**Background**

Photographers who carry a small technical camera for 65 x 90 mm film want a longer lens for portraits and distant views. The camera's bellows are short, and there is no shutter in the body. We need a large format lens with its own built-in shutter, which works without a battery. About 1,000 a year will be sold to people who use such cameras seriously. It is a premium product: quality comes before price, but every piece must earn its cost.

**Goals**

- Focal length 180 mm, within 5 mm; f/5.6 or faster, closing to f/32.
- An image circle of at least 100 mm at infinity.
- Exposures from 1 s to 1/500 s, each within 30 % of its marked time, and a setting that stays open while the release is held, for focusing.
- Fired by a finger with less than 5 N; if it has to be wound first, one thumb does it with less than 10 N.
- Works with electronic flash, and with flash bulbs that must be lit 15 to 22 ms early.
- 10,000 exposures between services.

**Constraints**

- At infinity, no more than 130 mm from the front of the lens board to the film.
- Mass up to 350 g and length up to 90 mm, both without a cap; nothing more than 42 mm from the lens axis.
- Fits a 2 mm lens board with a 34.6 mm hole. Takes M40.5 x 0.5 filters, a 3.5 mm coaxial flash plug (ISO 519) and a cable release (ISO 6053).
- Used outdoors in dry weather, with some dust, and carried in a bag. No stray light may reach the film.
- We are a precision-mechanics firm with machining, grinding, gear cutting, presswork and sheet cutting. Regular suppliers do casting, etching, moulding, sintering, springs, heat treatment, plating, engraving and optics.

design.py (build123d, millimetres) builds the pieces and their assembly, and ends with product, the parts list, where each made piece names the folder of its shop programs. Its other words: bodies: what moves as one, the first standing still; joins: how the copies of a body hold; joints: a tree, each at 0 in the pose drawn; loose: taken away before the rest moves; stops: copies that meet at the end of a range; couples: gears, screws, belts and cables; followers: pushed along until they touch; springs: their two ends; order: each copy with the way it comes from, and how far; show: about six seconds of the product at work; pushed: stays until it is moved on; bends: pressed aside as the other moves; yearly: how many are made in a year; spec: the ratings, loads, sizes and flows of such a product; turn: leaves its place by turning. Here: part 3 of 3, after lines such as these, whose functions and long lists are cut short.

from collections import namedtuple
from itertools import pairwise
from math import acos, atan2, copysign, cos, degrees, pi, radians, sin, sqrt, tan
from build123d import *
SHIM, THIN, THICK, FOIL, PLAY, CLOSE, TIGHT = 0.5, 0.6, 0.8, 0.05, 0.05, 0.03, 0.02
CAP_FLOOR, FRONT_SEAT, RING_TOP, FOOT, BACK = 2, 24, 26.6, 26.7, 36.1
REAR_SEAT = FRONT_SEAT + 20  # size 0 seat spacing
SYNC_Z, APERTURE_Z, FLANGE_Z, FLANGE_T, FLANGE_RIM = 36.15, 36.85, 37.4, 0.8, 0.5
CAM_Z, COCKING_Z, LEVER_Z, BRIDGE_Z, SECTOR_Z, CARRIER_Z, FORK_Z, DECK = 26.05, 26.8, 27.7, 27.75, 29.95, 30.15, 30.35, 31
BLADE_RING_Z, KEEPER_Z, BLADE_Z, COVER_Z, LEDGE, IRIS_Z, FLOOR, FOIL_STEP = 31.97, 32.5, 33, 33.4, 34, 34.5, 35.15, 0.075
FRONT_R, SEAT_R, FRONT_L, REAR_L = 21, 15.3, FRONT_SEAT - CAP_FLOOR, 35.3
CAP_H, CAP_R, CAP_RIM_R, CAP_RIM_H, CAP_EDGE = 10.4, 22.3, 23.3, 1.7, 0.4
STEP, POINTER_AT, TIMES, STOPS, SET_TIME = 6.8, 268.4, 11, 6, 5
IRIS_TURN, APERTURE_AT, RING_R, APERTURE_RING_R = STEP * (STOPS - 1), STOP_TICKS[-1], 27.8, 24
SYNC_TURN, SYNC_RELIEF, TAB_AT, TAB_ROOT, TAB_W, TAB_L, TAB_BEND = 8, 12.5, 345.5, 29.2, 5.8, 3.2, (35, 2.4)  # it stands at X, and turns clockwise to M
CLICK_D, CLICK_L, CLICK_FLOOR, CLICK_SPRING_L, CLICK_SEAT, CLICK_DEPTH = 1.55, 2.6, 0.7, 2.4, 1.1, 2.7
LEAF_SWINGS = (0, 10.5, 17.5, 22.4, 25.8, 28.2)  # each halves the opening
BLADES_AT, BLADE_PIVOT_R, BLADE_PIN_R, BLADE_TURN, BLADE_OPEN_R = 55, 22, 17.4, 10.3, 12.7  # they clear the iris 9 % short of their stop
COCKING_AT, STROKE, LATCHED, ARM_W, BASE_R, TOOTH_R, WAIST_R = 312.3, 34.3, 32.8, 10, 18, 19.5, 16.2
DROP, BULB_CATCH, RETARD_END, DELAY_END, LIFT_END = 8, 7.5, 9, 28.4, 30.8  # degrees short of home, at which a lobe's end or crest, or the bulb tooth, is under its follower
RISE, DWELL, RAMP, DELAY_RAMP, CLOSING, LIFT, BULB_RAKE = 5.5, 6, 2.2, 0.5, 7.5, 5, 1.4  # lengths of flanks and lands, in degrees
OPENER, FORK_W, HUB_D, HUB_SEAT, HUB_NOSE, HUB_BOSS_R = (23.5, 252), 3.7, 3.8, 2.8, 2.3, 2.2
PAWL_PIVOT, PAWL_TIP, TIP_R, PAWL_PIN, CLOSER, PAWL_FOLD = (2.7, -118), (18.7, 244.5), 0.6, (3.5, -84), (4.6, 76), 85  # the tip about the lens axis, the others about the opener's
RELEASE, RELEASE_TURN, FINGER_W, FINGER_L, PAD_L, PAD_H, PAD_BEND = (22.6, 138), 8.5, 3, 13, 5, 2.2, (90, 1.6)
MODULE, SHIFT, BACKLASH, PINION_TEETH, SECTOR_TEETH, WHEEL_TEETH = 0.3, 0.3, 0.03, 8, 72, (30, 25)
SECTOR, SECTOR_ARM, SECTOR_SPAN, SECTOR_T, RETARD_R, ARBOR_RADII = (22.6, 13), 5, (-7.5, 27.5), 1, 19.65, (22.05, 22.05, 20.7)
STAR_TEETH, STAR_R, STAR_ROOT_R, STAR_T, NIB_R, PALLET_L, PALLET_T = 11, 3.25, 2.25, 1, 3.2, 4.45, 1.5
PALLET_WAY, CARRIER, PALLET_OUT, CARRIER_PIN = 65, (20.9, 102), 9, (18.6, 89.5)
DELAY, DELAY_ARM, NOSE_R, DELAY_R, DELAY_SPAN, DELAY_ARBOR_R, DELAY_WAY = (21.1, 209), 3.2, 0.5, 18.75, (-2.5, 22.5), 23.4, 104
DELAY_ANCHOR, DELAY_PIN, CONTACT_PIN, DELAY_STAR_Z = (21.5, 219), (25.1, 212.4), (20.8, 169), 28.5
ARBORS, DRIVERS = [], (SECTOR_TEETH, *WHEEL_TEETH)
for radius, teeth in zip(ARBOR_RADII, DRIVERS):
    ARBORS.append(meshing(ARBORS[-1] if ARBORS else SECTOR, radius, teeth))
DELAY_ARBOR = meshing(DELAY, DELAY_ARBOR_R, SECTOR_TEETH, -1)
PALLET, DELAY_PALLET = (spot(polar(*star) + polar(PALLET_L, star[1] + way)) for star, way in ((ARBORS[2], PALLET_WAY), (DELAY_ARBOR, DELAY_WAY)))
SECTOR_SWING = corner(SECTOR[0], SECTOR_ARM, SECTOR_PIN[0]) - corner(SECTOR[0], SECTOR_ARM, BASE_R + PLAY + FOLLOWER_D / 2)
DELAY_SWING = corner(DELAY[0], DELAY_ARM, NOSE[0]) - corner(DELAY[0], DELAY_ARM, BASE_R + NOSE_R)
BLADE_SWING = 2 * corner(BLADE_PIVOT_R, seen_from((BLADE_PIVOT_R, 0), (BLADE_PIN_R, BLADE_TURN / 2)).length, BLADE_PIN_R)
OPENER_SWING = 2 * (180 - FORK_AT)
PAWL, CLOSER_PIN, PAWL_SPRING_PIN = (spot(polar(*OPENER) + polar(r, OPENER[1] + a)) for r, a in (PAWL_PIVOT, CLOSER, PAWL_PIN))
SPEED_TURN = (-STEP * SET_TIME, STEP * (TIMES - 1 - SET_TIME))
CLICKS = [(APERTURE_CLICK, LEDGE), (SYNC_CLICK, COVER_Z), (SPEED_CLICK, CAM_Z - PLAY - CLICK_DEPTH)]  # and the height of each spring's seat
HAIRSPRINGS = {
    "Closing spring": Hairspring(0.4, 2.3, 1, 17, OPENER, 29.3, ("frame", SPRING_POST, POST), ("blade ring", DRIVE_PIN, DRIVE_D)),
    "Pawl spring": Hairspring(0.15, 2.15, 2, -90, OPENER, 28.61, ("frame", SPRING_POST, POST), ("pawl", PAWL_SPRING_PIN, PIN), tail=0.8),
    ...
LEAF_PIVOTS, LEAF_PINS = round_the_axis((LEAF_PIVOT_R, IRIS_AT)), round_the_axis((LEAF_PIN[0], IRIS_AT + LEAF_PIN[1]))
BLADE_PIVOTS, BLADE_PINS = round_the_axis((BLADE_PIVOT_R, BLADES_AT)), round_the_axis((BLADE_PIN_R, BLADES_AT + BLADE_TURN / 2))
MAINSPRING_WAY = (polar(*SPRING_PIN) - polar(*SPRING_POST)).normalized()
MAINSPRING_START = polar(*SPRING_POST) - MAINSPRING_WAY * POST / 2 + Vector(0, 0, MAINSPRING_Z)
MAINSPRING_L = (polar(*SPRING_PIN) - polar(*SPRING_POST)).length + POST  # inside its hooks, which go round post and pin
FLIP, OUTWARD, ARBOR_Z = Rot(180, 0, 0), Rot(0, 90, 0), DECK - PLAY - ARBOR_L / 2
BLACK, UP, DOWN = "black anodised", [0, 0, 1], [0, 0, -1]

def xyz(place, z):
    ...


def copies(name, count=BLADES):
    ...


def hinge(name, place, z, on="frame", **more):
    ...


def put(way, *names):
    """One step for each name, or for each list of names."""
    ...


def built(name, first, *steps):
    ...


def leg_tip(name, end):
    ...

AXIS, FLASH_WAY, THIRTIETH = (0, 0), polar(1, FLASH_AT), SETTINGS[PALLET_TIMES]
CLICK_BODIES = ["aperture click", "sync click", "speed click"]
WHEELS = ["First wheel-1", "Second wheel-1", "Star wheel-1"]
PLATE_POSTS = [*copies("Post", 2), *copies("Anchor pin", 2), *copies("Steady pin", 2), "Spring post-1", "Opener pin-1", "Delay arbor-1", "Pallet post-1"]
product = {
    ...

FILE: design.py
    "joints": [
        {"name": "cap", "type": "slide", "on": "frame", "moves": "cap", "at": [0, 0, CAP_FLOOR], "axis": DOWN, "range": [0, CAP_H], "loose": True},
        hinge("aperture", AXIS, APERTURE_Z, range=[-IRIS_TURN, 0], holds_by=["Click pin-1", "Aperture ring-1"]),
        hinge("sync", AXIS, SYNC_Z, range=[-SYNC_TURN, 0], holds_by=["Click pin-2", "Sync ring-1"]),
        hinge("speed", AXIS, CAM_Z, range=SPEED_TURN, holds_by=["Click pin-3", "Speed cam-1"]),
        hinge("cocking", AXIS, COCKING_Z, range=[0, STROKE], after={"speed": THIRTIETH, "release": -RELEASE_TURN}),
        hinge("release", RELEASE, COCKING_Z, range=[-RELEASE_TURN, 0]),
        hinge("bulb", RELEASE, LEVER_Z, "release", range=[0, RELEASE_TURN]),
        hinge("opener", OPENER, LEVER_Z, range=[0, OPENER_SWING]),
        hinge("pawl", PAWL, COCKING_Z, "opener", range=[-PAWL_FOLD, 0], after={"cocking": DROP / 2}),
        hinge("blade ring", AXIS, BLADE_RING_Z, range=[-BLADE_TURN, 0]),
        hinge("sector", SECTOR, SECTOR_Z, range=[-SECTOR_SWING, 0]),
        hinge("carrier", CARRIER, CARRIER_Z, range=[0, PALLET_OUT]),
        hinge("pallet", PALLET, CARRIER_Z - PALLET_T, "carrier", range=[-14, 14]),
        hinge("delay", DELAY, COCKING_Z, range=[-DELAY_SWING, 0]),
        hinge("delay star", DELAY_ARBOR, DELAY_STAR_Z),
        hinge("delay pallet", DELAY_PALLET, DELAY_STAR_Z, range=[-14, 14]),
        *(hinge(f"arbor {k + 1}", place, ARBOR_Z) for k, place in enumerate(ARBORS)),
        *(hinge(f"leaf {k + 1}", place, LEDGE + FOIL_STEP * k + FOIL, range=[-LEAF_SWINGS[-1], 0]) for k, place in enumerate(LEAF_PIVOTS)),
        *(hinge(f"blade {k + 1}", place, BLADE_Z + FOIL_STEP * k + FOIL, range=[0, BLADE_SWING]) for k, place in enumerate(BLADE_PIVOTS)),
        *({"name": body, "type": "slide", "on": "frame", "moves": body, "at": xyz(place, z + CLICK_SPRING_L), "axis": UP, "range": [-0.4, 0]}
          for body, (place, z) in zip(CLICK_BODIES, CLICKS))],
    "stops": [{"joint": joint, "at": end, "between": pair} for joint, end, pair in (
        ("aperture", 0, ["Coupling pin-2", "Case-1"]), ("aperture", -IRIS_TURN, ["Coupling pin-1", "Case-1"]),
        *(("sync", end, ["Sync ring-1", "Stop screw-2"]) for end in (0, -SYNC_TURN)),
        *(("speed", end, ["Speed cam-1", "Spring post-1"]) for end in SPEED_TURN),
        *(("cocking", end, ["Cocking ring-1", "Case-1"]) for end in (0, STROKE)),
        *(("release", end, ["Release lever-1", "Case-1"]) for end in (0, -RELEASE_TURN)),
        *(("pawl", end, ["Pawl-1", "Opener hub-1"]) for end in (0, -PAWL_FOLD)), ("carrier", 0, ["Pallet pin-1", "Bridge-1"]))],
    "couples": [
        *({"follows": f"arbor {k + 1}", "drive": drive, "ratio": -teeth / PINION_TEETH, "between": [f"Pinion-{k + 1}", wheel]}
          for k, (drive, teeth, wheel) in enumerate(zip(("sector", "arbor 1", "arbor 2"), DRIVERS, ("Sector-1", *WHEELS)))),
        {"follows": "delay star", "drive": "delay", "ratio": -SECTOR_TEETH / PINION_TEETH, "between": ["Delay pinion-1", "Delay sector-1"]},
        {"follows": "blade ring", "drive": "opener", "ratio": -BLADE_TURN / OPENER_SWING, "between": ["Ring stud-1", "Fork-1"]},
        *({"follows": f"blade {k + 1}", "drive": "blade ring", "ratio": -BLADE_SWING / BLADE_TURN, "between": pair}
          for k, pair in enumerate(zip(copies("Shutter blade"), copies("Blade pin"))))],
    "followers": [
        # The lobe lifts the opener only as the ring runs down; on the way up it folds the pawl aside
        {"joint": "opener", "between": ["Pawl-1", "Cocking ring-1"], "toward": -1},
        {"joint": "sector", "between": ["Sector pin-1", "Cocking ring-1", "Speed cam-1"], "toward": -1},
        {"joint": "bulb", "between": ["Bulb pin-1", "Speed cam-1"], "toward": -1},
        {"joint": "carrier", "between": ["Pallet pin-1", "Cocking ring-1", "Speed cam-1"], "toward": -1},
        {"joint": "delay", "between": ["Delay sector-1", "Cocking ring-1", "Peg sleeve-1"], "toward": -1},
        *({"joint": joint, "between": pair, "pushed": True} for joint, *pair in zip(("pallet", "delay pallet"), copies("Pallet"), copies("Star wheel"))),
        *({"joint": f"leaf {k + 1}", "between": pair, "pushed": True} for k, pair in enumerate(zip(copies("Iris leaf"), copies("Leaf pin")))),
        *({"joint": body, "between": [copy, ring], "toward": 1} for body, copy, ring in zip(CLICK_BODIES, copies("Click pin"), ("Aperture ring-1", "Sync ring-1", "Speed cam-1")))],
    "bends": [["Contact wire-1", copy] for copy in ("Ring stud-2", "Release pin-2", "Peg sleeve-1")],
    "springs": [
        {"copy": "Mainspring-1", "from": ["frame", list(MAINSPRING_START)], "to": ["cocking", list(MAINSPRING_START + MAINSPRING_WAY * MAINSPRING_L)]},
        *({"copy": f"{name}-1", "from": leg_tip(name, 0), "to": leg_tip(name, 1)} for name in HAIRSPRINGS),
        *({"copy": copy, "from": ["frame", xyz(place, z)], "to": [body, xyz(place, z + CLICK_SPRING_L)]} for copy, body, (place, z) in zip(copies("Click spring"), CLICK_BODIES, CLICKS))],
    "order": [
        {"put": ["Mechanism plate-1"]}, *put(DOWN, PLATE_POSTS),
        built("blade ring", "Blade ring-1", put(UP, copies("Blade pin")), put(DOWN, copies("Ring stud", 2))),
        *put(UP, copies("Blade pivot"), "@blade ring", "Keeper-1", copies("Keeper screw", 3), *copies("Shutter blade")),
        built("iris plate", "Iris plate-1", put(DOWN, copies("Leaf pin")), put(UP, copies("Coupling pin", 2))),
        # The iris is laid on its pins in the case, and shut in; the case is then lowered over the blades
        built("case", "Case-1", put(DOWN, copies("Leaf pivot"), "@iris plate", "Iris spacer-1", *copies("Iris leaf")[::-1], "Iris cover-1", copies("Cover screw", 3))),
        *put(UP, "@case"), *put(FLASH_WAY, "Key screw-1"), *put(UP, copies("Case screw", 3)),
        built("flash socket", "Flash sleeve-1", put(FLASH_WAY, "Flash insulator-1", "Flash contact-1")),
        *put(FLASH_WAY, "@flash socket"),
        *put(DOWN, "Contact wire-1", "Cable socket-1", "Socket screw-1"),
        *(built(f"arbor {k + 1}", f"Pinion-{k + 1}", put(UP if k == 1 else DOWN, wheel)) for k, wheel in enumerate(WHEELS)),
        built("sector", "Sector-1", put(DOWN, "Sector pin-1", "Staff-1")), built("carrier", "Carrier-1", put(DOWN, "Staff-2", "Pallet pin-1", "Carrier pin-1")),
        {"put": ["@sector"], "from": DOWN, "travel": 45, "turn": {"at": xyz(SECTOR, SECTOR_Z), "axis": UP, "angle": -SECTOR_SWING / 2}},
        *put(DOWN, "@carrier", "@arbor 2", "@arbor 1", "@arbor 3", "Pallet-1", copies("Pillar", 2), "Sector spring-1", "Carrier spring-1", "Bridge-1", copies("Bridge screw", 2)),
        built("delay star", "Delay pinion-1", put(UP, "Star wheel-2")), built("delay", "Delay sector-1", put(UP, "Delay pin-1")),
        *put(DOWN, "@delay star", "Pallet-2", "Delay spring-1", "@delay"),
        built("opener", "Opening lever-1", put(DOWN, copies("Lever stud", 2)), put(UP, "Opener hub-1", "Pawl spring-1", "Closing spring-1", "Fork-1")),
        built("pawl", "Pawl-1", put(UP, "Pawl pin-1")), built("bulb", "Bulb lever-1", put(UP, "Bulb pin-1")),
        built("release", "Release lever-1", put(UP, copies("Release pin", 2))), built("cocking", "Cocking ring-1", put(UP, "Spring pin-1")),
        *put(DOWN, "@opener", "@pawl", "Release spring-1", "Bulb spring-1", "@bulb", "@release", "@cocking", "Mainspring-1"),
        built("speed", "Speed ring-1", put(UP, copies("Cam pin", 2), "Speed cam-1")),
        built("front plate", "Front plate-1", put(UP, "Click spring-3", "Click pin-3")),
        *put(DOWN, "@speed", "@front plate", "Collar-1", "Collar screw-1"),
        built("sync", "Sync ring-1", put(DOWN, "Sync peg-1", "Peg sleeve-1")),
        *put(UP, copies("Click spring", 2), copies("Click pin", 2), "@sync", copies("Stop screw", 2), "Aperture ring-1", "Mount-1", "Lock screw-1", copies("Mount screw", 3)),
        *put(DOWN, ["Aperture grip-1", "Cocking grip-1"]), *put(UP, ["Sunk grip screw-1", "Grip screw-1"], "Board ring-1"),
        built("cemented pair", "Flint element-1", put(DOWN, "Crown element-1")),
        built("front cell", "Front barrel-1", put(DOWN, "@cemented pair", "Spacer-1", "Front element-1", "Retainer-1")),
        built("rear cell", "Rear barrel-1", put(UP, "Negative element-1", "Retainer-2", "Rear element-1", "Rear retainer-1")),
        *put(DOWN, "@front cell", "Cap-1"), *put(UP, "@rear cell")],
    "show": [
        {"move": {"aperture": -IRIS_TURN, "speed": SPEED_TURN[1], "sync": -SYNC_TURN}, "seconds": 1}, {"move": {"aperture": -2 * STEP, "speed": THIRTIETH, "sync": 0}, "seconds": 1},
        {"move": {"cocking": DROP / 2}, "seconds": 0.2}, {"move": {"pawl": -PAWL_FOLD, "release": -6}, "seconds": 0.1}, {"move": {"cocking": LATCHED + 0.5}, "seconds": 1},
        {"move": {"pawl": 0, "release": 0}, "seconds": 0.4}, {"move": {"release": -RELEASE_TURN}, "seconds": 0.4},
        {"move": {"cocking": DROP + DWELL}, "seconds": 0.5}, {"move": {"cocking": DROP}, "seconds": 1, "steady": True}, {"move": {"cocking": 0}, "seconds": 0.2},
        {"move": {"release": 0}, "seconds": 0.3}],
    "spec": {"size": [None, None, REAR_SEAT + REAR_L], "grams": 315, "mates": [["Mount-1", "M32.5x0.5"], ["Front barrel-1", "M40.5x0.5"]]},
}
